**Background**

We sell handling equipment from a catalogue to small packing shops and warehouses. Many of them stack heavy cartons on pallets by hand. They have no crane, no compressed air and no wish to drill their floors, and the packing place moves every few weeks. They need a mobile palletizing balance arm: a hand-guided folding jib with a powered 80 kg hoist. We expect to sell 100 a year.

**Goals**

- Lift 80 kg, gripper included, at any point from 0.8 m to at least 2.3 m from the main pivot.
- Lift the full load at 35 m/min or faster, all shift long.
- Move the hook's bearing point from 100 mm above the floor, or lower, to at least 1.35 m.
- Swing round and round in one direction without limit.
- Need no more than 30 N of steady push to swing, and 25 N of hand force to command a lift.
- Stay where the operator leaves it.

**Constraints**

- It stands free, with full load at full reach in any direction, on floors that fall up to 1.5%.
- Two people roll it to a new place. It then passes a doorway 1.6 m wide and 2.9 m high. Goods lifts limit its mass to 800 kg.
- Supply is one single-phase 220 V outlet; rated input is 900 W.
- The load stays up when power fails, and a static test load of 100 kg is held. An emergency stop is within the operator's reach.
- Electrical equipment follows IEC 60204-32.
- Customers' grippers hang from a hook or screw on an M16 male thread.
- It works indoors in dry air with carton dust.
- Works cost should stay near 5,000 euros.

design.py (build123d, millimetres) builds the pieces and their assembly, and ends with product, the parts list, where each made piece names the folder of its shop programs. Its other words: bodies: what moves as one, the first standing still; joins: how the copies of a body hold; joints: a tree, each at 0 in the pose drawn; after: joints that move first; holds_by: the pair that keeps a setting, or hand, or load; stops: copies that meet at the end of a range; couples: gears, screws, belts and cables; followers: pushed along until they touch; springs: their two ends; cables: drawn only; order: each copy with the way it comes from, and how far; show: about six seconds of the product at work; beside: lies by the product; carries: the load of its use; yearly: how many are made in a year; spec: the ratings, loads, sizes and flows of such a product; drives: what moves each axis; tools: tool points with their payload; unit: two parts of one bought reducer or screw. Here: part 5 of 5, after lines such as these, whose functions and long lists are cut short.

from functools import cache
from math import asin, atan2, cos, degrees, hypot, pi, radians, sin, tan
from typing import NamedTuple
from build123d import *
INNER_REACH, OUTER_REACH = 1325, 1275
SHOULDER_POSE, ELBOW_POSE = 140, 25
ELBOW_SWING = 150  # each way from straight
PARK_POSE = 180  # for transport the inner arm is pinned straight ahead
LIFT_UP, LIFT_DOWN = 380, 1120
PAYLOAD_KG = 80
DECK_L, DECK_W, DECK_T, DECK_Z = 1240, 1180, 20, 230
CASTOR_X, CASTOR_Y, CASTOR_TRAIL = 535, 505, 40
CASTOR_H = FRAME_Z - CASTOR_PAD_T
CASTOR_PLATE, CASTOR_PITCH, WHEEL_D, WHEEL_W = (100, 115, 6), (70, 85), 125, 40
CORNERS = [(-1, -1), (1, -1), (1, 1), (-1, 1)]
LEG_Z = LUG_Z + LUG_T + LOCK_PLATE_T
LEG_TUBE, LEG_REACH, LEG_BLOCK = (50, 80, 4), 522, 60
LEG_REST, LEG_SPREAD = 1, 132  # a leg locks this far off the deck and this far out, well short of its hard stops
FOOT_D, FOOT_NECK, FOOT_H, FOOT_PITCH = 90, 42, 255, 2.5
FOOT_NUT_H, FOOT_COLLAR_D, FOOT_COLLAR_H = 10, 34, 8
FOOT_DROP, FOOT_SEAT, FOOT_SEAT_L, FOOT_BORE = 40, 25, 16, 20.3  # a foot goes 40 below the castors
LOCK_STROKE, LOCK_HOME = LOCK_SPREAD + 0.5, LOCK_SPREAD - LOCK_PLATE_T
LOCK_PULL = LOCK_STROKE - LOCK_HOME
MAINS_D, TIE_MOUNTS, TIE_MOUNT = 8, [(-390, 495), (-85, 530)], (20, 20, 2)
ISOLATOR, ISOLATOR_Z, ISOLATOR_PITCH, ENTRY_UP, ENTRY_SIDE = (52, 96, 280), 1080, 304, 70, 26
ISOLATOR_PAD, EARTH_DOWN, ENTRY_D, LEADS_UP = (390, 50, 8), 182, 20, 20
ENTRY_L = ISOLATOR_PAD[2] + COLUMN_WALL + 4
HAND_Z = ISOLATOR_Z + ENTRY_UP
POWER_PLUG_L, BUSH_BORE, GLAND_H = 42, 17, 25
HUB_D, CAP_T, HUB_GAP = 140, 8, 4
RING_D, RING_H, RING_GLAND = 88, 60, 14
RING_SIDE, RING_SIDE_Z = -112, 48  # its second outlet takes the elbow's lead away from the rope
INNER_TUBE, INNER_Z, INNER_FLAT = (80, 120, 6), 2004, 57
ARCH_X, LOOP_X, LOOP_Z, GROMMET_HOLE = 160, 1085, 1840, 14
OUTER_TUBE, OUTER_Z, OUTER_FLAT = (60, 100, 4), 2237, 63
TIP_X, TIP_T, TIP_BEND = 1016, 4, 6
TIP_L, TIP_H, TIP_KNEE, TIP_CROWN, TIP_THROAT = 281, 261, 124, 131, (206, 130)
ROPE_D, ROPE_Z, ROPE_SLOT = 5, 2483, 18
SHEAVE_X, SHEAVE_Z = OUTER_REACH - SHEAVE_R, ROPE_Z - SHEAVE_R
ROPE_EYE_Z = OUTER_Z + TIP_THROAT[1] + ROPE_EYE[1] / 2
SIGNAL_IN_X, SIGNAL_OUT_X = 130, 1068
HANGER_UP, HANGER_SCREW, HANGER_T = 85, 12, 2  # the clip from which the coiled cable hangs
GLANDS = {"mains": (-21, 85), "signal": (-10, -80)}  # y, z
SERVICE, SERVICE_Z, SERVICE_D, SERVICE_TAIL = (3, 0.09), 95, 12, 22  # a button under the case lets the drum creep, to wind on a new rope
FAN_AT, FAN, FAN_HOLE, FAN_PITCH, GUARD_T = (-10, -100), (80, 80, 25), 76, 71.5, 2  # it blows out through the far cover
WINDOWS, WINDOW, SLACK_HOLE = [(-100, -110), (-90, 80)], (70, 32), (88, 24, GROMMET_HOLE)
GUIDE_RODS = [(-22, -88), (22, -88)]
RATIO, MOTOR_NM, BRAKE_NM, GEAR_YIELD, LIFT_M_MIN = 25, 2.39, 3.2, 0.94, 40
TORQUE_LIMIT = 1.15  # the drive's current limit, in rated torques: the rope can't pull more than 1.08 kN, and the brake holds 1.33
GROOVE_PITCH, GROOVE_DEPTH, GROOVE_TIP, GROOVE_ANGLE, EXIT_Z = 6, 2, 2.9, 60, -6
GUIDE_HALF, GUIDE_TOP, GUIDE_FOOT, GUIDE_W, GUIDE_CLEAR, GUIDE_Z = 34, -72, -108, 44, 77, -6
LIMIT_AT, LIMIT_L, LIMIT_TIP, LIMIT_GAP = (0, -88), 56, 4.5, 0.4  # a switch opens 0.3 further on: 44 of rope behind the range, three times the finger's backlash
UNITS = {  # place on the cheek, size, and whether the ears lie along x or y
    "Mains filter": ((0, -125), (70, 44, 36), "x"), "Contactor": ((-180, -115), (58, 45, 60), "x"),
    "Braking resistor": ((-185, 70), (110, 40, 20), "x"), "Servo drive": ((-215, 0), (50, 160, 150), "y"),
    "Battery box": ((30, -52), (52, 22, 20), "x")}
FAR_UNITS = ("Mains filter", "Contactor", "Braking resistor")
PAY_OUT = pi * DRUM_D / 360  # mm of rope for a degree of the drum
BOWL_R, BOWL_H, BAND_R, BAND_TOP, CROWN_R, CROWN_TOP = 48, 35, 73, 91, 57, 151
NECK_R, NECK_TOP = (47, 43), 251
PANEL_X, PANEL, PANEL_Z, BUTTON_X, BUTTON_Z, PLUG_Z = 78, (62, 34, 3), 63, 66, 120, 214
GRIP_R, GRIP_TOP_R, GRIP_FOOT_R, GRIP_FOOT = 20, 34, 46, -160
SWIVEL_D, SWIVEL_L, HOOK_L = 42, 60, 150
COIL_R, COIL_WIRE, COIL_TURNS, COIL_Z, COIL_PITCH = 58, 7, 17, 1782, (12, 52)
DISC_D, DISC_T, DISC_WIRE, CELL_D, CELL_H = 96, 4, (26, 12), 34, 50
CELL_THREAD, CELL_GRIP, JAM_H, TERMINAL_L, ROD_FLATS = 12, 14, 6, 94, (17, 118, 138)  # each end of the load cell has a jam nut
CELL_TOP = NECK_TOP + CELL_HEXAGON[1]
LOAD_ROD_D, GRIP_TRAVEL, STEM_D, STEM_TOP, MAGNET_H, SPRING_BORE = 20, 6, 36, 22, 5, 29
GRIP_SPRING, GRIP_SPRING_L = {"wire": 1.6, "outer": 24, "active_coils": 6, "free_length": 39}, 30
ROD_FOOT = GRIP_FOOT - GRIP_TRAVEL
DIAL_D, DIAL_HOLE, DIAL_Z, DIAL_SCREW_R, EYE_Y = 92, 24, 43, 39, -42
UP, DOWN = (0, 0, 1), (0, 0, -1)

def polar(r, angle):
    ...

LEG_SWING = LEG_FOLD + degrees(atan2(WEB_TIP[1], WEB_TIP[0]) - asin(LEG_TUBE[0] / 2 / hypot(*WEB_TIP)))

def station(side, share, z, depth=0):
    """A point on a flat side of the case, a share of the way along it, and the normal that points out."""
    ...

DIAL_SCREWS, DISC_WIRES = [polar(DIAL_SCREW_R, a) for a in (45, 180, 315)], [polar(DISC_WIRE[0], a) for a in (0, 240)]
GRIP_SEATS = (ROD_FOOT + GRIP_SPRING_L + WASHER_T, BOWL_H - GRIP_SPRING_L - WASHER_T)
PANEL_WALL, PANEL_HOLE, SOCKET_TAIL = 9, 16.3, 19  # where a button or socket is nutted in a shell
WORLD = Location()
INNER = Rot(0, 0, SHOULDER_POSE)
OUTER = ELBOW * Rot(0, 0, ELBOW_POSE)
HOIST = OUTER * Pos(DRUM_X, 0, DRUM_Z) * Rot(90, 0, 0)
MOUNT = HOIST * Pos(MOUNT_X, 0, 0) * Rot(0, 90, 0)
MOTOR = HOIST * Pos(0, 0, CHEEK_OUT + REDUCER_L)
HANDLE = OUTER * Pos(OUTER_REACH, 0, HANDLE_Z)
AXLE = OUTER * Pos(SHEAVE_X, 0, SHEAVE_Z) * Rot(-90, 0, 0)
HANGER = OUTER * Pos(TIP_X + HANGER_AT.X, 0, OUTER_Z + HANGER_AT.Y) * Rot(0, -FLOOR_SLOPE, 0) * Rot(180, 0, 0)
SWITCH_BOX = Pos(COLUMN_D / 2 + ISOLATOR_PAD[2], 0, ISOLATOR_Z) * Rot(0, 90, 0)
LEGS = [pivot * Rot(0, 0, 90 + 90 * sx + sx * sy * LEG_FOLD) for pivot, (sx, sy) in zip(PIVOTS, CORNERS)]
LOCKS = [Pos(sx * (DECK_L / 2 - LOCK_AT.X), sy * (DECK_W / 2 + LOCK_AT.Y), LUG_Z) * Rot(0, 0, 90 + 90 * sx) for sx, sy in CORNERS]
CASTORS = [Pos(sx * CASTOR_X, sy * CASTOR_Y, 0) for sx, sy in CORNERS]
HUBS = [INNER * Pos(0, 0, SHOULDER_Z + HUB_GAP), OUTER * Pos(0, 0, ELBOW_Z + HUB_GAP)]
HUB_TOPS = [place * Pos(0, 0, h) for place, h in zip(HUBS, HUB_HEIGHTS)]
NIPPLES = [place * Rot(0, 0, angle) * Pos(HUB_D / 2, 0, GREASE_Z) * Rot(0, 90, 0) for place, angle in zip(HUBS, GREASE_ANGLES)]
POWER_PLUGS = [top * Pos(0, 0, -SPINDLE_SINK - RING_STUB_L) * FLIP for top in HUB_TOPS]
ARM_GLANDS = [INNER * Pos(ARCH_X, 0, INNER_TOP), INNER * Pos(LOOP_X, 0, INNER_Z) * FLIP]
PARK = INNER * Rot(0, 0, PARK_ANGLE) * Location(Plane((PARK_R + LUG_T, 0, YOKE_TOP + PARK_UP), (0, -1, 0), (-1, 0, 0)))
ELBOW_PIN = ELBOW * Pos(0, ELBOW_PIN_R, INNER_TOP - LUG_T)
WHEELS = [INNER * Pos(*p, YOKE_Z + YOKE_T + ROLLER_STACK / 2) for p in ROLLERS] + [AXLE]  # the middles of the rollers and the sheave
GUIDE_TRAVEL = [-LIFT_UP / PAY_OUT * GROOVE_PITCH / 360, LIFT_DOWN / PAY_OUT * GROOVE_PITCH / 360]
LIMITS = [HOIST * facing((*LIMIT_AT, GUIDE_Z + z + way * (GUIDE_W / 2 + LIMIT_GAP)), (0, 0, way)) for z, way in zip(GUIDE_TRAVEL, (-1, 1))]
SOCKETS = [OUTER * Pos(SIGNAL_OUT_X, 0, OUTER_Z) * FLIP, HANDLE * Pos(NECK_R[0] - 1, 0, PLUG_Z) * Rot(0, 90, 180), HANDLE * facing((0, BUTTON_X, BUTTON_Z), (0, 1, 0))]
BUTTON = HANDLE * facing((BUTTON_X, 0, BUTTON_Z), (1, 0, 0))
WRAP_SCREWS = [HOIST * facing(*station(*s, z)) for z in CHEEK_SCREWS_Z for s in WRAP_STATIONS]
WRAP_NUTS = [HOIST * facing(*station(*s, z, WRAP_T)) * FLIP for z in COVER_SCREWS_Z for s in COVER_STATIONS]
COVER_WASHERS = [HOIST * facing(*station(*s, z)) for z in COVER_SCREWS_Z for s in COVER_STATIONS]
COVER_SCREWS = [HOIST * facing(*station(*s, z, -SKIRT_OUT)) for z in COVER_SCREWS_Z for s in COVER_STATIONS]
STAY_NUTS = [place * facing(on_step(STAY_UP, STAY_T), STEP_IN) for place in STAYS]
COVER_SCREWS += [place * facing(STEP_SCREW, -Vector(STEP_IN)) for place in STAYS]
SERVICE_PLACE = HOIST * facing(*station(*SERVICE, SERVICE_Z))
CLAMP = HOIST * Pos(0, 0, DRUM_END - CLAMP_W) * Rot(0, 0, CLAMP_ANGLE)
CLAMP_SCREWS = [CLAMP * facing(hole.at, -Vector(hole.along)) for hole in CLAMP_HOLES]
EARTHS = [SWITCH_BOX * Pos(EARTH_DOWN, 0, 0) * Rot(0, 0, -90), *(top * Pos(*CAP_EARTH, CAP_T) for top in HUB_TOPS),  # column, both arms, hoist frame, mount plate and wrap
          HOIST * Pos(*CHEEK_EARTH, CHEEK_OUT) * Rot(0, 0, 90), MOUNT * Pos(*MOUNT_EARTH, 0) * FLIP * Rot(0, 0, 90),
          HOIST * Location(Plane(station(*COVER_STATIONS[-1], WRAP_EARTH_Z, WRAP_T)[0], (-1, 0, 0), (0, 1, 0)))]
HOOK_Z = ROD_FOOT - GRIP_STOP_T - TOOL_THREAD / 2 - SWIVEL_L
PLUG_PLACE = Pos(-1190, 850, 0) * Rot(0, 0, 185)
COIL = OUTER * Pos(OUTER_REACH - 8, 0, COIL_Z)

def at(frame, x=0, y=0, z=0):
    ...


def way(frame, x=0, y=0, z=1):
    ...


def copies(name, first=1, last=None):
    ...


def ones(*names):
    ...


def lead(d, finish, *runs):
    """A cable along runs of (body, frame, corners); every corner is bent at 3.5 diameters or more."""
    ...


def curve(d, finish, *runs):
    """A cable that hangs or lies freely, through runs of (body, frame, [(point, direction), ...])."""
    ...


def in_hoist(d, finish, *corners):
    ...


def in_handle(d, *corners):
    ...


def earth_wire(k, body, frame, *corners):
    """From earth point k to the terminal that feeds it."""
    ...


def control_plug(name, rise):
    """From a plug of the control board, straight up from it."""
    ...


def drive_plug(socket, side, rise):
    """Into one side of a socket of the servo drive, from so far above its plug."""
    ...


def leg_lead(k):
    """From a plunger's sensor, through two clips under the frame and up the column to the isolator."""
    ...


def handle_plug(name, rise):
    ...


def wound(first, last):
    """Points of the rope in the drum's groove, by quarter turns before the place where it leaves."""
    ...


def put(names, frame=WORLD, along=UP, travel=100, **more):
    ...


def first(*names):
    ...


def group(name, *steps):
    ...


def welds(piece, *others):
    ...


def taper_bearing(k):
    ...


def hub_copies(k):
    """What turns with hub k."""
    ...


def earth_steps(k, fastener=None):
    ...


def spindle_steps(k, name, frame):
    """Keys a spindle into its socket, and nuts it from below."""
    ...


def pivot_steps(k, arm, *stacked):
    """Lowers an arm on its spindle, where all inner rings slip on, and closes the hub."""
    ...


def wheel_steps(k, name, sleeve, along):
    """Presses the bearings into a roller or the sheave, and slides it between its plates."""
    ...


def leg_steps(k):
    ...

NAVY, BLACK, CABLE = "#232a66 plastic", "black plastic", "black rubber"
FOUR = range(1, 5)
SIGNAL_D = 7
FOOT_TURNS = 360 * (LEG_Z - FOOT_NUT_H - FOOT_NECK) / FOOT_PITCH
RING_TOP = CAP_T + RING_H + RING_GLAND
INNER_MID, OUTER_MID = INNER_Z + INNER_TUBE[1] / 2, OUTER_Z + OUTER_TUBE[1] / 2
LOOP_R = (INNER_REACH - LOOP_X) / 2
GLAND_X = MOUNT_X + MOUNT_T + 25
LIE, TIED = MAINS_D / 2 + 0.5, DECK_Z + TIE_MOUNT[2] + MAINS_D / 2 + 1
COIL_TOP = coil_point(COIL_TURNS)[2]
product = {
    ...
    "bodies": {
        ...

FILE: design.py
        "outer arm": [*ones("Elbow hub", "Outer arm tube", "Doubler", "Doubler cap", "Tip side", "Tip back", "Tip roof", "Tip floor", "Hoist stub", "Hoist bracket", "Sheave pin", "Sheave ring", "Rope eye", "Cable clip", "Motor cheek", "Bearing cheek", "Reducer case",
                            "Motor stator", "Motor brake", "Motor encoder", "Drum bearing outer", "Power supply", "Control board", "Hoist wrap", "Mount plate", "Rope bush", "Slack switch", "Near cover",
                            "Far cover", "Battery hatch", "Signal socket", "Signal plug", "Coiled cable", "Rope keeper", "Fan", "Fan guard", "Service button", *UNITS), *hub_copies(2), "E-clip-5", "Clip screw-9",
                      *copies("Ball bearing inner", 5, 6), *copies("Bearing spacer", 5, 6), *copies("Earth tag", 4, 6), *copies("Earth screw", 4, 5), "Earth stud-1", "Earth nut-1", *copies("Bearing cup", 3, 4),
                      *(c for name, count in {"Eye screw": 2, "Window liner": 4, "Switch screw": 2, "Hoist washer": 4, "Hoist bolt": 4, "Tie rod": 5, "Tie screw": 10, "Frame screw": 10, "Small cap screw": 4, "Limit switch": 2, "Switch nut": 3,
                                              "Supply screw": 2, "Unit screw": 12, "Board post": 4, "Board screw": 4, "Hatch post": 3, "Hatch screw": 3, "Wrap nut": 12, "Cover washer": 12, "Case screw": 22,
                                              "Gland": 2, "Grommet": 2, "Cover stay": 2, "Stay nut": 2, "Cheek screw": 5, "Fan screw": 4, "Fan nut": 4}.items() for c in copies(name, 1, count))],
        "sheave": ["Sheave-1", *copies("Ball bearing outer", 5, 6)],
        "drum": [*ones("Drum", "Drum key", "Rope clamp", "Reducer output", "Drum bearing inner"), *copies("Clamp screw", 1, 2)],
        "rotor": [*ones("Motor rotor", "Reducer input"), "Clamp screw-3"],
        "guide": ones("Rope guide", "Guide finger", "Finger screw"),
        "handle": [*ones("Load rod", "Carrier disc", "Load cell", "Rope terminal", "Handle neck", "Handle crown", "Handle band", "Handle bowl", "Handle board", "Display panel", "Stop button", "Hand sensor",
                         "Snap ring", "Support ring", "Grip stop", "Hook nut", "Hook swivel", "Socket cap"), *copies("Shell insert", 1, 6), *copies("Unit screw", 13, 15), *copies("Shell screw", 1, 3), *copies("Board insert", 1, 3),
                   *copies("Board screw", 5, 7), *copies("Signal socket", 2, 3), *copies("Panel nut", 1, 3), "Signal plug-2", *copies("Jam nut", 1, 3), *copies("Grip spring", 1, 2), *copies("Wire bush", 1, 2)],
        "grip": [*ones("Grip", "Ring magnet"), *copies("Grip bush", 1, 2)],
        "upper washer": ["Seat washer-1"], "lower washer": ["Seat washer-2"],
        "hook": ones("Hook"),
    },
    # Welds are MIG fillet or flare welds. Inserts are knurled and set with heat.
    # Every screw and nut goes in with medium threadlocker, except the feet, the locknuts, the drag screws, the plugs and the earth points.
    "joins": [
        *welds("Deck-1", *copies("End tube", 1, 2), *copies("Long tube", 1, 4), "Column pad-1", *copies("Hinge angle", 1, 4)),
        *(join for k in (1, 2) for join in welds(f"End tube-{k}", *copies("Long tube", 1, 4))),
        *(join for k, (sx, sy) in zip(FOUR, CORNERS) for join in welds(f"Castor pad-{k}", f"End tube-{1 + (sx > 0)}", f"Long tube-{3 + (sy > 0)}")),
        *(join for k, (sx, sy) in zip(FOUR, CORNERS) for join in welds(f"Hinge angle-{k}", f"End tube-{1 + (sx > 0)}", f"Long tube-{3 + (sy > 0)}")),
        *(join for k in FOUR for join in welds(f"Hinge angle-{k}", f"Hinge lug-{k}", f"Lock lug-{k}") + welds(f"Leg tube-{k}", f"Leg barrel-{k}", f"Leg block-{k}")),
        *(join for k in FOUR for join in welds(f"Lock plate-{k}", f"Leg barrel-{k}", f"Leg tube-{k}")),
        *(join for k in (1, 2) for join in welds(f"Push post-{k}", f"Push foot-{k}", "Push bar-1", "Push rail-1")),
        *welds("Column tube-1", *ones("Column flange", "Track ring", "Isolator pad"), *copies("Gusset", 1, 4)), *welds("Column head-1", "Track ring-1", "Top plate-1"), *welds("Column flange-1", *copies("Gusset", 1, 4)),
        *welds("Inner arm tube-1", *ones("Shoulder hub", "Elbow block", "Roller post", "Brace", "Stop post")), *welds("Roller post-1", *ones("Brace", "Post foot")),
        *welds("Yoke web-1", "Upper yoke-1", "Lower yoke-1"), *welds("Upper yoke-1", "Park lug-1"), *welds("Elbow block-1", "Elbow lug-1"), *([dowel, "Upper yoke-1", "press"] for dowel in copies("Yoke dowel", 1, 2)),
        *welds("Elbow hub-1", *ones("Outer arm tube", "Doubler", "Hoist stub")), *welds("Outer arm tube-1", *ones("Doubler", "Tip side", "Tip back", "Tip roof", "Tip floor")),
        *(join for side in ones("Tip side", "Tip back") for join in welds(side, "Tip roof-1", "Tip floor-1")), *welds("Doubler-1", "Doubler cap-1"), *welds("Hoist stub-1", "Hoist bracket-1"),
        *([name, housing, "press"] for k, housing in enumerate(ones("Shoulder hub", "Elbow hub"), 1) for name in (*copies("Bearing cup", 2 * k - 1, 2 * k), f"Hub seal-{k}")),
        *([f"Foot collar-{k}", f"Leg block-{k}", "press"] for k in FOUR), *([mount, "Deck-1", "glue"] for mount in copies("Tie mount", 1, 2)),
        *([f"Ball bearing outer-{k + 1}", name, "press"] for k, name in enumerate(2 * ["Track roller-1"] + 2 * ["Track roller-2"] + 2 * ["Sheave-1"])),
        ["Stop buffer-1", "Stop post-1", "snap"],
        *([f"Grommet-{k}", f"{wall}-1", "press"] for k, wall in enumerate(("Outer arm tube", "Bearing cheek"), 1)),
        *([f"Spindle bush-{k}", f"{bore}-1", "press"] for k, bore in enumerate(("Shoulder spindle", "Elbow spindle", "Column pad"), 1)),
        *([f"Window liner-{k}", f"{cheek} cheek-1", "press"] for k, cheek in enumerate(("Motor", "Motor", "Bearing", "Bearing"), 1)),
        *([bush, "Carrier disc-1", "press"] for bush in copies("Wire bush", 1, 2)),
        ["Drum bearing inner-1", "Drum-1", "press"], ["Reducer input-1", "Motor rotor-1", "clamp"],
        ["Guide finger-1", "Rope guide-1", "glue"], ["Drum bearing outer-1", "Bearing cheek-1", "glue"],  # with retaining compound
        *([name, "Hoist wrap-1", "press"] for name in copies("Wrap nut", 1, 12) + ["Earth stud-1"]), *([f"Stay nut-{k}", f"Cover stay-{k}", "press"] for k in (1, 2)),  # clinched
        *([washer, "Hoist wrap-1", "glue"] for washer in copies("Cover washer", 1, 12)),
        *([insert, shell, "press"] for inserts, shell in ((copies("Shell insert", 1, 3), "Handle neck-1"), (copies("Shell insert", 4, 6), "Handle crown-1"), (copies("Board insert", 1, 3), "Handle band-1")) for insert in inserts),
        ["Display panel-1", "Handle band-1", "glue"], ["Hand sensor-1", "Handle bowl-1", "glue"], ["Ring magnet-1", "Grip-1", "glue"],
        *([bush, "Grip-1", "press"] for bush in copies("Grip bush", 1, 2)), ["Snap ring-1", "Load rod-1", "snap"],
    ],
    "joints": [
        {"name": "shoulder", "type": "hinge", "on": "platform", "moves": "inner arm", "at": at(HUBS[0]), "axis": UP, "holds_by": ["Drag pad-1", "Shoulder sleeve-1"]},
        {"name": "park", "type": "slide", "on": "inner arm", "moves": "park", "at": at(PARK), "axis": way(PARK), "range": [0, LOCK_STROKE],
         "after": {"shoulder": PARK_POSE - SHOULDER_POSE}, "holds_by": ones("Park plunger pin", "Park plunger body")},
        {"name": "elbow", "type": "hinge", "on": "inner arm", "moves": "outer arm", "at": at(HUBS[1]), "axis": UP, "range": [-ELBOW_SWING - ELBOW_POSE, ELBOW_SWING - ELBOW_POSE],
         "holds_by": ["Drag pad-2", "Elbow sleeve-1"]},
        {"name": "elbow pin", "type": "slide", "on": "inner arm", "moves": "elbow pin", "at": at(ELBOW_PIN), "axis": way(ELBOW_PIN), "range": [0, LOCK_STROKE],
         "after": {"elbow": ELBOW_SWING - ELBOW_POSE}, "holds_by": ["Park plunger pin-2", "Park plunger body-2"]},
        {"name": "drum", "type": "hinge", "on": "outer arm", "moves": "drum", "at": at(HOIST), "axis": way(HOIST, *DOWN), "range": [-LIFT_UP / PAY_OUT, LIFT_DOWN / PAY_OUT]},
        {"name": "lift", "type": "cord", "on": "outer arm", "moves": "handle", "at": at(OUTER, OUTER_REACH, 0, ROPE_EYE_Z), "axis": DOWN, "range": [-LIFT_UP, LIFT_DOWN]},
        {"name": "rotor", "type": "hinge", "on": "outer arm", "moves": "rotor", "at": at(MOTOR), "axis": way(HOIST, *DOWN)},
        {"name": "guide", "type": "slide", "on": "outer arm", "moves": "guide", "at": at(HOIST, 0, GUIDE_RODS[0][1], GUIDE_Z), "axis": way(HOIST), "range": GUIDE_TRAVEL},
        {"name": "sheave", "type": "hinge", "on": "outer arm", "moves": "sheave", "at": at(AXLE), "axis": way(AXLE)},
        {"name": "grip", "type": "slide", "on": "handle", "moves": "grip", "at": at(HANDLE, 0, 0, GRIP_FOOT / 2), "axis": UP, "range": [-GRIP_TRAVEL, GRIP_TRAVEL], "holds_by": "hand"},
        {"name": "upper washer", "type": "slide", "on": "handle", "moves": "upper washer", "at": at(HANDLE, z=GRIP_SEATS[1]), "axis": UP, "range": [0, GRIP_TRAVEL]},
        {"name": "lower washer", "type": "slide", "on": "handle", "moves": "lower washer", "at": at(HANDLE, z=GRIP_SEATS[0]), "axis": UP, "range": [-GRIP_TRAVEL, 0]},
        {"name": "hook", "type": "hinge", "on": "handle", "moves": "hook", "at": at(HANDLE, 0, 0, HOOK_Z), "axis": UP},
        *({"name": f"roller {k}", "type": "hinge", "on": "inner arm", "moves": f"roller {k}", "at": at(WHEELS[k - 1]), "axis": UP} for k in (1, 2)),
        *(joint for k, (sx, sy) in zip(FOUR, CORNERS) for joint in (
            {"name": f"leg {k}", "type": "hinge", "on": "platform", "moves": f"leg {k}", "at": at(LEGS[k - 1], z=LEG_Z), "axis": [0, 0, -sx * sy], "range": [-LEG_REST, LEG_SWING],
             "after": {f"lock {k}": LOCK_PULL}, "holds_by": [f"Plunger pin-{k}", f"Lock plate-{k}"]},
            {"name": f"lock {k}", "type": "slide", "on": "platform", "moves": f"lock {k}", "at": at(LOCKS[k - 1]), "axis": DOWN, "range": [-LOCK_HOME, LOCK_PULL],
             "after": {f"leg {k}": LEG_SPREAD}, "holds_by": [f"Plunger pin-{k}", f"Plunger body-{k}"]},
            {"name": f"foot {k}", "type": "screw", "on": f"leg {k}", "moves": f"foot {k}", "at": at(LEGS[k - 1], LEG_REACH, 0, LEG_Z), "axis": UP, "pitch": FOOT_PITCH,
             "range": [-360 * FOOT_DROP / FOOT_PITCH, FOOT_TURNS], "after": {f"foot nut {k}": -FOOT_TURNS}},
            {"name": f"foot nut {k}", "type": "screw", "on": f"foot {k}", "moves": f"foot nut {k}", "at": at(LEGS[k - 1], LEG_REACH, 0, LEG_Z - FOOT_NUT_H), "axis": UP, "pitch": FOOT_PITCH, "range": [-FOOT_TURNS, 0]},
            {"name": f"castor {k}", "type": "hinge", "on": "platform", "moves": f"castor {k}", "at": at(CASTORS[k - 1], z=CASTOR_H - 15), "axis": UP},
            {"name": f"wheel {k}", "type": "hinge", "on": f"castor {k}", "moves": f"wheel {k}", "at": at(CASTORS[k - 1], -CASTOR_TRAIL, 0, WHEEL_D / 2), "axis": [0, 1, 0]})),
    ],
    "stops": [
        *({"joint": "elbow", "at": side * ELBOW_SWING - ELBOW_POSE, "between": ["Doubler-1", "Stop buffer-1"]} for side in (-1, 1)),
        *({"joint": f"leg {k}", "at": angle, "between": pair} for k in FOUR for angle, pair in ((-LEG_REST, [f"Leg block-{k}", "Deck-1"]), (LEG_SWING, [f"Leg tube-{k}", f"Hinge angle-{k}"]))),
        *({"joint": f"lock {k}", "at": end, "between": [f"Plunger pin-{k}", f"Plunger body-{k}"]} for k in FOUR for end in (-LOCK_HOME, LOCK_PULL)),
        *({"joint": "park", "at": end, "between": ones("Park plunger pin", "Park plunger body")} for end in (0, LOCK_STROKE)),
        *({"joint": "elbow pin", "at": end, "between": ["Park plunger pin-2", "Park plunger body-2"]} for end in (0, LOCK_STROKE)),
        {"joint": "upper washer", "at": 0, "between": ["Seat washer-1", "Snap ring-1"]}, {"joint": "lower washer", "at": 0, "between": ["Seat washer-2", "Support ring-1"]},
        {"joint": "grip", "at": -GRIP_TRAVEL, "between": ["Grip-1", "Grip stop-1"]}, {"joint": "grip", "at": GRIP_TRAVEL, "between": ["Grip-1", "Handle bowl-1"]},
    ],
    "couples": [
        {"follows": "lift", "drive": "drum", "ratio": PAY_OUT, "drum": "Drum-1"},
        {"follows": "rotor", "drive": "drum", "ratio": RATIO, "between": ["Reducer input-1", "Reducer output-1"], "unit": True},
        {"follows": "guide", "drive": "drum", "ratio": GROOVE_PITCH / 360, "between": ["Guide finger-1", "Drum-1"]},
    ],
    "followers": [{"joint": "upper washer", "between": ["Seat washer-1", "Grip-1"], "toward": -1}, {"joint": "lower washer", "between": ["Seat washer-2", "Grip-1"], "toward": 1}],
    # The controller ends the drum's range, and allows only lowering once the load cell reads 110% of the rated load.
    # Behind the range the guide opens a limit switch, which bars that way in the drive; the grip still moves the hook back.
    # The brake holds 80 N m at the drum: 1.6 times the rated load, and 1.24 times the most that the drive can lift
    "drives": [{"joint": "drum", "by": ["Motor stator-1", "Motor rotor-1"], "rated": round(MOTOR_NM * RATIO * GEAR_YIELD), "peak": round(TORQUE_LIMIT * MOTOR_NM * RATIO * GEAR_YIELD),
                "speed": round(LIFT_M_MIN * 1000 / 60 / PAY_OUT), "brake": True}],
    "tools": [{"on": "Hook-1", "at": at(HANDLE, 0, 0, HOOK_Z - HOOK_L + 24), "payload_kg": PAYLOAD_KG}],
    "carries": [{"on": ["Hook-1"], "newtons": round(PAYLOAD_KG * 9.81)}],  # with the legs locked spread and the feet screwed down
    "springs": [
        {"copy": "Grip spring-1", "from": ["upper washer", at(HANDLE, z=BOWL_H - GRIP_SPRING_L)], "to": ["handle", at(HANDLE, z=BOWL_H)]},
        {"copy": "Grip spring-2", "from": ["handle", at(HANDLE, z=ROD_FOOT)], "to": ["lower washer", at(HANDLE, z=ROD_FOOT + GRIP_SPRING_L)]},
        {"copy": "Coiled cable-1", "from": ["handle", at(COIL)], "to": ["outer arm", at(COIL, z=COIL_TOP)]},
    ],
    # Rails
    #   220 V, 10 A breaker, 5 A running: plug, isolator, shoulder slip ring, elbow slip ring, filter, 3 x 1.5 mm2 with earth. Each slip ring is fed through a female M12 plug on the live lead;
    #     all other ends are on terminals behind glands, and the lead through the inner arm is unbroken.
    #     From the filter to the 24 V supply, and through the contactor to the servo drive
    #   earth: a wire and a masked point each for column, inner arm, outer arm, hoist frame, mount plate and wrap; the handle has 24 V only
    #   24 V, 4.5 A: supply to the control board (2 A fuse), and from there to fan, handle and safety chain
    #   safety chain, 24 V, 0.7 A: through the stop button's first contact; it feeds contactor, safe torque off, brake relay and brake
    #   5 V, 0.5 A: a converter on each board; 3.6 V: the encoder's battery, through the drive; 24 V, 0.2 A: the isolator's own, for its relay
    # Loads and inputs
    #   servo motor (5 A, limited to 5.8 A) and braking resistor: servo drive, 4 x 1.5 and 2 x 1.5 mm2; encoder: servo drive
    #   contactor coil (0.13 A): a MOSFET on the control board, which reads its mirror contact; fan (0.08 A): control board
    #   brake (0.5 A): the brake relay and a MOSFET in series. The relay's coil returns through the drive's brake output and the stop button's second contact,
    #     so an alarm, a mains dip or a silent bus applies the brake without the controller
    #   top and bottom limit switch, normally closed: each to the drive's overtravel input for its own way, and to the control board, which drops the contactor if the drum runs on
    #   slack switch, service button and each stage of the chain: inputs of the control board; servo drive and handle board: its RS-485 bus
    #   load cell, grip's Hall sensor, hand sensor, display and keys, tool socket: handle board; stop button: four cores of the coiled cable
    #   the four plungers' sensors, in series: the isolator's relay, which passes the mains on. They prove only that the legs are locked spread;
    #     the operator screws the feet down before work, and lifts them just clear of the floor to move
    # The fan draws air in under the case, past board, drive, supply, resistor and motor: the hoist's 100 W of loss warm it by 9 K
    "cables": [
        curve(ROPE_D, "steel", ("drum", HOIST, wound(21, 13))),
        curve(ROPE_D, "steel", ("outer arm", HOIST, wound(13, 0)), ("outer arm", OUTER, [((SHEAVE_X, 0, ROPE_Z), (1, 0, 0)), *(((OUTER_REACH, 0, z), DOWN) for z in (SHEAVE_Z, ROPE_EYE_Z))]),
              ("handle", HANDLE, [((0, 0, CELL_TOP + TERMINAL_L), DOWN)])),
        curve(MAINS_D, CABLE, ("platform", PLUG_PLACE, [((0, 0, 13), (-1, 0, 0))]), ("platform", WORLD, [
            ((-880, 820, LIE), (3, -1, 0)), ((-740, 600, LIE), (0, -1, 0)), ((-980, 370, LIE), (-1, 0, 0)), ((-1180, 620, LIE), (0, 1, 0)), ((-980, 880, 3 * LIE + 4), (1, 0.1, 0)),
            ((-785, 755, 100), (0.7, -0.8, 1)), ((-715, 615, DECK_Z + 50), (0.6, -1, 0.2)), ((-615, 550, DECK_Z + 20), (1, -0.6, -0.3)), ((-530, 505, DECK_Z + LIE), (1, -0.4, 0)),
            *(((*p, TIED), (1, 0, 0)) for p in TIE_MOUNTS), ((90, 455, DECK_Z + LIE), (1, -0.7, 0)), ((200, 370, DECK_Z + LIE), (1, -1.2, 0)), ((300, 170, DECK_Z + LIE), (0, -1, 0)), ((245, 40, 420), (-0.4, -0.2, 1))]),
            ("platform", SWITCH_BOX, [((ISOLATOR[2] / 2 + 20, ENTRY_SIDE, ISOLATOR[0] / 2 + 4), (-1, 0, 0))])),
        *(leg_lead(k) for k in FOUR),
        lead(MAINS_D, CABLE, ("platform", SWITCH_BOX, [(-ENTRY_UP, 0, -ENTRY_L)]), ("platform", WORLD, [(0, 0, HAND_Z)]), ("platform", POWER_PLUGS[0], [(0, 0, POWER_PLUG_L)])),
        curve(MAINS_D, CABLE, ("inner arm", HUB_TOPS[0], [((0, 0, RING_TOP), UP), ((46, 0, RING_TOP + 40), (1, 0, 0)), ((128, 0, RING_TOP - 12), (0.6, 0, -0.8))]),
              ("inner arm", ARM_GLANDS[0], [((0, 0, GLAND_H), DOWN), ((0, 0, -INNER_TUBE[2] - 10), DOWN)]),
              ("inner arm", INNER, [((ARCH_X + 44, 0, INNER_MID), (1, 0, 0)), ((LOOP_X - 44, 0, INNER_MID), (1, 0, 0))]),
              ("inner arm", ARM_GLANDS[1], [((0, 0, -INNER_TUBE[2] - 10), UP), ((0, 0, GLAND_H + 15), UP)]),
              ("inner arm", INNER, [((LOOP_X + LOOP_R, 0, LOOP_Z), (1, 0, 0)), ((INNER_REACH, 0, LOOP_Z + LOOP_R), UP)]), ("inner arm", POWER_PLUGS[1], [((0, 0, POWER_PLUG_L), DOWN)])),
        lead(MAINS_D, CABLE, ("outer arm", HUB_TOPS[1], [(*polar(r, RING_SIDE), CAP_T + RING_SIDE_Z) for r in (RING_D / 2 + RING_GLAND, -GLANDS["mains"][1] / sin(radians(RING_SIDE)))]),
             ("outer arm", HOIST, [(80, *GLANDS["mains"]), (80, -120, 85), (35, -120, 85)])),
        lead(SIGNAL_D, CABLE, ("outer arm", HOIST, [*control_plug("handle", 44), (10, -10, -115), (60, *GLANDS["signal"]), (GLAND_X + 110, *GLANDS["signal"])]),
             ("outer arm", OUTER, [(SIGNAL_IN_X, 0, OUTER_MID + 95), (SIGNAL_IN_X, 0, OUTER_MID), (SIGNAL_OUT_X, 0, OUTER_MID), (SIGNAL_OUT_X, 0, OUTER_Z + SOCKET_TAIL)])),

        curve(COIL_WIRE, CABLE, ("outer arm", SOCKETS[0], [((22, 0, 21), (1, 0, 0))]), ("outer arm", OUTER, [((TIP_X + TIP_KNEE, 0, OUTER_Z - 14), (1, 0, 0.6))]),
              ("outer arm", HANGER, [((x, 0, COIL_WIRE / 2 + HANGER_T), (1, 0, 0)) for x in (-10, 10)]),
              ("outer arm", COIL, [((0, COIL_R, COIL_TOP + 14), (1, 0, -0.1)), ((COIL_R, 0, COIL_TOP), (0, -1, -0.14))])),
        curve(COIL_WIRE, CABLE, ("handle", COIL, [((COIL_R, 0, 0), (0, -1, 0))]), ("handle", HANDLE, [((NECK_R[0] + 34, -36, PLUG_Z + 56), (1, 0.5, -0.2))]), ("handle", SOCKETS[1], [((22, 0, 21), (-1, 0, 0))])),
        earth_wire(1, "platform", SWITCH_BOX, (EARTH_DOWN - 16, -36, 20), (ISOLATOR[2] / 2, -30, 24)),
        *(earth_wire(k, arm, top, (36, -48, CAP_T + 20), (*polar(RING_D / 2, -55), CAP_T + 26)) for k, arm, top in zip((2, 3), ("inner arm", "outer arm"), HUB_TOPS)),
        earth_wire(4, "outer arm", HOIST, (-52, -121, 70), (-35, -121, 70)),
        earth_wire(5, "outer arm", HOIST, (70, -136, 104), (54, -136, 78), (35, -136, 78)),
        earth_wire(6, "outer arm", HOIST, (-24, -140, 118), (-24, -132, 96)),
        in_hoist(7, CABLE, (-35, -112, 88), (-151, -112, 88)),  # filter to contactor
        in_hoist(6, CABLE, (-35, -132, 80), (-100, -132, 80), (-100, -132, 24), (-160, -132, 24), (-160, -64.5, 24)),  # filter to supply
        in_hoist(7, CABLE, (-151, -104, 110), (-107, -104, 110), (-107, -104, -162), *drive_plug(-1, -1, 27)),  # contactor to drive
        in_hoist(8, "orange rubber", *drive_plug(-1, 1, 42)[::-1], (-95, -122, -177), (-95, -122, 150), (0, -110, 258), (0, -49, 258)),  # motor
        in_hoist(6, "green rubber", *drive_plug(1, 1, 40)[::-1], (-92, 105, -170), (-90, 105, 150), (0, 76, 312), (0, 49, 312)),  # encoder
        in_hoist(5, CABLE, *drive_plug(0, -1, 28)[::-1], (-98, 92, -158), (-98, 92, 102), (-160, 70, 102), (-160, 70, 80)),  # resistor
        in_hoist(4, "grey PVC", *control_plug("brake", 28), (-84, 80, -100), (-84, 80, 150), (0, 68, 290), (0, 49, 290)),
        in_hoist(4, "grey PVC", *control_plug("contactor", 22), (-108, -90, -94), (-108, -90, 74), (-151, -101, 74)),
        in_hoist(5, "red PVC", *control_plug("supply", 34), (-97, -98, -106), (-97, -98, 34), (-130, -98, 34), (-130, -64.5, 34)),
        in_hoist(4, "grey PVC", *control_plug("fan", 15), (-100, -82, -87), (-100, -82, 150), (-66, -100, 290), (-66, -100, 317), (FAN_AT[0] - FAN[0] / 2, FAN_AT[1], 317)),
        in_hoist(4, "grey PVC", *control_plug("service", 36), (-122, -100, -108), (-109, -122, -108), (-109, -122, 132), (-218, -116, 132), (-218, -128, SERVICE_Z), station(*SERVICE, SERVICE_Z, SERVICE_TAIL)[0]),
        in_hoist(4, "grey PVC", *control_plug("top", 28), (-40, -60, -108), (*LIMIT_AT, -108), (*LIMIT_AT, GUIDE_Z + GUIDE_TRAVEL[0] - GUIDE_W / 2 - LIMIT_GAP - LIMIT_L)),
        in_hoist(4, "grey PVC", *control_plug("bottom", 34), (-92, -87, -106), (-92, -87, 108), (*LIMIT_AT, 108), (*LIMIT_AT, GUIDE_Z + GUIDE_TRAVEL[1] + GUIDE_W / 2 + LIMIT_GAP + LIMIT_L)),
        in_hoist(4, "grey PVC", *control_plug("slack", 20), (*SLACK_HOLE[:2], -92), (*SLACK_HOLE[:2], -42), (100, 20, -30), (100, 20, -18)),
        in_hoist(5, "grey PVC", *control_plug("drive", 82), *drive_plug(0, 1, 18)),
        in_hoist(3, "red PVC", (10, -52, -80), (10, -52, -126), (-120, 20, -130), (-180, 36, -148), *drive_plug(1, -1, 13)),  # battery to drive
        in_handle(3, *handle_plug("cable", 50), (*DISC_WIRES[0], 134), (*DISC_WIRES[0], PLUG_Z - 40), (17, 0, PLUG_Z), (NECK_R[0] - 1 - SOCKET_TAIL, 0, PLUG_Z)),
        in_handle(3, *handle_plug("cell", 50), (*DISC_WIRES[1], 128), (*DISC_WIRES[1], CELL_TOP - CELL_H / 2), (*polar(CELL_D / 2, 240), CELL_TOP - CELL_H / 2)),
        *(lead(1.6, colour, ("handle", HANDLE * Pos(0, y, 0), [*handle_plug("stop", 30), (20, 0, 100), (20, 0, BUTTON_Z), (BUTTON_X - 32, 0, BUTTON_Z)]))
          for colour, y in (("red PVC", -3), ("red PVC", -1), ("blue PVC", 1), ("blue PVC", 3))),
        in_handle(3, *handle_plug("panel", 18), (PANEL_X - PANEL[2] - 8, -9, PANEL_Z)),
        in_handle(3, *handle_plug("tool", 40), (0, 30, 98), (0, 30, BUTTON_Z), (0, BUTTON_X - SOCKET_TAIL, BUTTON_Z)),
        in_handle(2, *handle_plug("hand", 20), (0, EYE_Y - 9, 65), (0, EYE_Y - 9, 30), (0, EYE_Y, 22), (0, EYE_Y, 14)),
    ],
    # Each weldment is bored and painted before anything is fitted to it; cables go in as their ends come within reach.
    # Each power plug's lead goes down its spindle by its plain end, the elbow's on through the inner arm on a draw wire; the glands are tightened last.
    # The rope is reeved by its plain end and wound on before the wrap goes over it
    "order": [
        first("Deck-1"), put("Column pad-1", along=DOWN), put(copies("End tube", 1, 2), along=DOWN), put(copies("Long tube", 1, 4), along=DOWN), put(copies("Castor pad", 1, 4), along=DOWN),
        *(step for k, (_, sy) in zip(FOUR, CORNERS) for step in (put(f"Hinge angle-{k}", along=(0, sy, 0)), put([f"Hinge lug-{k}", f"Lock lug-{k}"], along=(0, sy, 0)))),
        *(put([f"Castor plate-{k}", f"Castor fork-{k}", f"Castor wheel-{k}"], along=DOWN) for k in FOUR), put(copies("Castor bolt", 1, 16), along=DOWN, travel=180),
        *(step for k in FOUR for step in leg_steps(k)), put([*copies("Lead clip", 1, 8), "Spindle bush-3"], along=DOWN), put(copies("Clip screw", 1, 8), along=DOWN), put(copies("Tie mount", 1, 2)),
        group("column", first("Column tube-1"), group("head", first("Column head-1"), put("Track ring-1", along=DOWN), put("Top plate-1")), put("@head"), put("Column flange-1", along=DOWN), put("Isolator pad-1", SWITCH_BOX),
              *(put(f"Gusset-{k}", along=(*polar(1, 90 * k - 45), 0), travel=200) for k in FOUR)),
        put("@column"), put(copies("Column washer", 1, 4)), put(copies("Column bolt", 1, 4)), group("blank", first("Blanking screw-1"), put("Blanking nut-1", along=DOWN)), put("@blank"),
        put(copies("Spirit level", 1, 2)), put(copies("Level screw", 1, 4)),
        put(ones("Isolator", "Isolator knob"), SWITCH_BOX), put(copies("Isolator screw", 1, 2), SWITCH_BOX),
        *earth_steps(1), put("Mains plug-1"),
        group("push handle", first("Push post-1"), put("Push rail-1", along=(0, 1, 0)), put("Push post-2", along=(0, 1, 0)), put("Push bar-1"), put(copies("Push foot", 1, 2), along=DOWN)),
        put("@push handle"), put(copies("Push bolt", 1, 8)),
        group("king post", first("Spindle socket-1"), *spindle_steps(1, "Shoulder spindle-1", WORLD)), put("@king post", travel=140), put(copies("Socket screw", 1, 6)),
        group("inner arm", first("Inner arm tube-1"), put("Shoulder hub-1", INNER, (-1, 0, 0)), put("Elbow block-1", INNER, (1, 0, 0)), put("Elbow lug-1", INNER, (0, 1, 0)), put("Stop post-1", travel=140), put("Roller post-1", along=DOWN),
              put("Brace-1", INNER, (1, 0, -1)), put("Post foot-1", along=DOWN), put("Gland-3"), put("Gland-4", along=DOWN), put(taper_bearing(1), along=DOWN), put("Hub seal-1", along=DOWN), put("Grease nipple-1", NIPPLES[0]),
              group("roller bracket", first("Yoke web-1"), put("Upper yoke-1"), put("Lower yoke-1", along=DOWN), put("Park lug-1"), put(copies("Yoke dowel", 1, 2)),
                    *(step for k, side in ((1, -1), (2, 1)) for step in wheel_steps(k, f"Track roller-{k}", f"Roller sleeve-{k}", (0, side, 0))),
                    put(copies("Roller pin", 1, 2), travel=130), put(copies("Roller washer", 1, 2), along=DOWN), put(copies("Roller nut", 1, 2), along=DOWN)),
              put("@roller bracket", along=DOWN), *({"put": copies("Yoke screw", k, k + 1), "path": [[0, 0, 40], at(INNER, y=side * 150)]} for k, side in ((1, -1), (3, 1))),
              put(ones("Park plunger body", "Park plunger pin"), PARK, DOWN, 150), put(["Park plunger body-2", "Park plunger pin-2"], along=DOWN), *spindle_steps(2, "Elbow spindle-1", INNER), put("Stop buffer-1")),
        *pivot_steps(1, "inner arm", "Shoulder sleeve-1", taper_bearing(2)),
        put("Hand cover-1", along=(0, 1, 0)), put(copies("Cover screw", 1, 2), along=(0, 1, 0)),
        group("outer arm", first("Outer arm tube-1"), put("Elbow hub-1", OUTER, (-1, 0, 0)), put("Doubler-1", OUTER, (1, 0, 0), 600), put("Doubler cap-1", OUTER, (1, 0, -1)),
              put("Hoist stub-1", OUTER, (-1, 0, 0)), put("Hoist bracket-1", OUTER, (-1, 0, 0)), put(ones("Tip side", "Tip back"), OUTER, (1, 0, 0)), put("Tip roof-1", travel=200), put("Tip floor-1", along=DOWN, travel=200),
              put("Grommet-1"), put("Signal socket-1", along=DOWN), put(taper_bearing(3), along=DOWN), put("Hub seal-2", along=DOWN), put("Grease nipple-2", NIPPLES[1]),
              *wheel_steps(3, "Sheave-1", "Sheave ring-1", (1, 0, 0)), put("Sheave pin-1", AXLE), put("E-clip-5", AXLE, (-1, 0, 0), 40),
              put("Cable clip-1", HANGER), put("Clip screw-9", HANGER), put("Rope eye-1", OUTER, (1, 0, 0)), put(copies("Eye screw", 1, 2), OUTER, (0, -1, 0))),
        *pivot_steps(2, "outer arm", "Elbow sleeve-1", taper_bearing(4)),
        group("hoist", first("Motor cheek-1"), put(ones("Reducer case", "Reducer output", "Reducer input"), HOIST), put(copies("Frame screw", 1, 4), HOIST, DOWN),
              put(ones("Motor stator", "Motor rotor", "Motor brake", "Motor encoder"), HOIST), put(copies("Small cap screw", 1, 4), HOIST, travel=180),
              put("Clamp screw-3", HOIST, (0, 1, 0)), put("Drum key-1", HOIST, (1, 0, 0), 30),
              group("drum", first("Drum-1"), put("Rope clamp-1", CLAMP, (1, 0, 0)), *(put(f"Clamp screw-{k}", place) for k, place in enumerate(CLAMP_SCREWS, 1)),
                    put(ones("Drum bearing inner", "Drum bearing outer"), HOIST, DOWN)), put("@drum", HOIST, DOWN),
              put(copies("Tie rod", 1, 5), HOIST, DOWN), put(copies("Tie screw", 1, 5), HOIST), put("Rope guide-1", HOIST, DOWN), *(put(name, HOIST, (0, -1, 0)) for name in ones("Guide finger", "Finger screw")),
              put(ones("Power supply", "Servo drive"), HOIST, DOWN), put(copies("Supply screw", 1, 2), HOIST), put(copies("Unit screw", 7, 8), HOIST, DOWN, 180),
              group("cheek", first("Bearing cheek-1"), put("Rope keeper-1", HOIST), put(copies("Cheek screw", 1, 3), HOIST)), put("@cheek", HOIST, DOWN, 180), put(copies("Tie screw", 6, 10), HOIST, DOWN),
              put(copies("Window liner", 1, 2), HOIST), put([*copies("Window liner", 3, 4), "Grommet-2"], HOIST, DOWN), *earth_steps(4),
              *(put(f"{name}-{k}", LIMITS[k - 1]) for name in ("Limit switch", "Switch nut") for k in (1, 2)),
              put(ones(*FAR_UNITS), HOIST), put(copies("Unit screw", 1, 6), HOIST), put("Battery box-1", HOIST, DOWN), put(copies("Unit screw", 9, 10), HOIST, DOWN),
              *(step for k, place in enumerate(STAY_NUTS, 1) for step in (group(f"stay {k}", first(f"Cover stay-{k}"), put(f"Stay nut-{k}", place, travel=30)), put(f"@stay {k}", HOIST, DOWN))),
              put(copies("Cheek screw", 4, 5), HOIST, DOWN, 130),
              put(copies("Board post", 1, 4) + copies("Hatch post", 1, 3), HOIST, DOWN), put("Control board-1", HOIST, DOWN, 180), put(copies("Board screw", 1, 4), HOIST, DOWN, 180),
              group("wrap", first("Hoist wrap-1"), *(put(f"Wrap nut-{k}", place, travel=30) for k, place in enumerate(WRAP_NUTS, 1)), put("Earth stud-1", EARTHS[5], DOWN, 30)),
              put("@wrap", HOIST, DOWN, 380), *earth_steps(6, "Earth nut-1"), put("Service button-1", SERVICE_PLACE), put("Switch nut-3", SERVICE_PLACE, DOWN, 22),
              *(put(f"Case screw-{k}", place) for k, place in enumerate(WRAP_SCREWS, 1)), *(put(f"Cover washer-{k}", place) for k, place in enumerate(COVER_WASHERS, 1)),
              group("mount", first("Mount plate-1"), put("Slack switch-1", MOUNT, DOWN), put(copies("Switch screw", 1, 2), MOUNT), *earth_steps(5), put(["Rope bush-1", *copies("Gland", 1, 2)], MOUNT), put(copies("Unit screw", 11, 12), MOUNT)),
              put("@mount", MOUNT), put(copies("Frame screw", 5, 10), MOUNT), put("Near cover-1", HOIST, DOWN, 150),
              group("far cover", first("Far cover-1"), put("Fan guard-1", HOIST), put("Fan-1", HOIST, DOWN, 220), put(copies("Fan screw", 1, 4), HOIST), put(copies("Fan nut", 1, 4), HOIST, DOWN, 220)),
              put("@far cover", HOIST, travel=220),
              *(put(f"Case screw-{k}", place) for k, place in enumerate(COVER_SCREWS, 9)), put("Battery hatch-1", HOIST, DOWN), put(copies("Hatch screw", 1, 3), HOIST, DOWN)),
        put("@hoist", MOUNT, DOWN), put(copies("Hoist washer", 1, 4), MOUNT, travel=40), put(copies("Hoist bolt", 1, 4), MOUNT, travel=40),
        group("handle", first("Load rod-1"), put("Carrier disc-1"), put(copies("Wire bush", 1, 2), along=DOWN), put("Jam nut-1"), put("Jam nut-2"), put("Load cell-1"),
              group("crown", first("Handle crown-1"), put(copies("Shell insert", 4, 6), along=DOWN)), put("@crown", travel=220),
              put("Signal socket-3", SOCKETS[2]), put("Panel nut-2", SOCKETS[2], DOWN, 14), put("Socket cap-1", SOCKETS[2]), put("Stop button-1", BUTTON), put("Panel nut-3", BUTTON, DOWN, 26),
              group("neck", first("Handle neck-1"), put(copies("Shell insert", 1, 3), along=DOWN), put("Signal socket-2", SOCKETS[1]), put("Panel nut-1", SOCKETS[1], DOWN, 14)), put("@neck", travel=160),
              put(copies("Unit screw", 13, 15), along=DOWN),
              group("band", first("Handle band-1"), put(copies("Board insert", 1, 3)), put("Handle board-1"), put(copies("Board screw", 5, 7)), put("Display panel-1", BUTTON)), put("@band", along=DOWN, travel=300),
              group("bowl", first("Handle bowl-1"), put("Hand sensor-1", along=DOWN)), put("@bowl", along=DOWN, travel=260), put(copies("Shell screw", 1, 3), along=DOWN),
              *(put(name, along=DOWN, travel=260) for name in ones("Grip spring", "Seat washer", "Snap ring")),
              group("grip", first("Grip-1"), put("Grip bush-1", along=DOWN), put("Grip bush-2"), put("Ring magnet-1")), put("@grip", along=DOWN, travel=260),
              *(put(name, along=DOWN) for name in ("Support ring-1", "Seat washer-2", "Grip spring-2", "Grip stop-1", "Hook nut-1")), put(ones("Hook swivel", "Hook"), along=DOWN),
              group("terminal", first("Rope terminal-1"), put("Jam nut-3", along=DOWN)), put("@terminal")),
        put("Coiled cable-1", along=DOWN), put("@handle", along=DOWN), put("Signal plug-1", SOCKETS[0], travel=20), put("Signal plug-2", SOCKETS[1], travel=20),
    ],
    "show": [
        {"move": {**{f"foot nut {k}": -720 for k in FOUR}, **{f"lock {k}": LOCK_PULL for k in FOUR}}, "seconds": 0.2},
        {"move": {f"foot {k}": 720 for k in FOUR}, "seconds": 0.3},
        {"move": {f"leg {k}": LEG_SPREAD for k in FOUR}, "seconds": 1.0},
        {"move": {**{f"foot {k}": 0 for k in FOUR}, **{f"lock {k}": -LOCK_HOME for k in FOUR}}, "seconds": 0.3},
        {"move": {**{f"foot nut {k}": 0 for k in FOUR}, "grip": -GRIP_TRAVEL}, "seconds": 0.2},
        {"move": {"drum": 750, "elbow": 55}, "seconds": 1.4},
        {"move": {"drum": -100, "grip": GRIP_TRAVEL}, "seconds": 1.4},
        {"move": {"shoulder": 85, "elbow": 30, "hook": 90, "grip": 0}, "seconds": 1.8},
        {"move": {"drum": 500, "elbow": 70, "grip": -GRIP_TRAVEL}, "seconds": 1.2},
    ],
    "beside": ["Mains plug-1"],
    "spec": {"grams": 690000, "volts": 220, "watts": 900,
             "loads": [{"on": "Hook-1", "newtons": round(PAYLOAD_KG * 9.81), "way": DOWN}]},
}
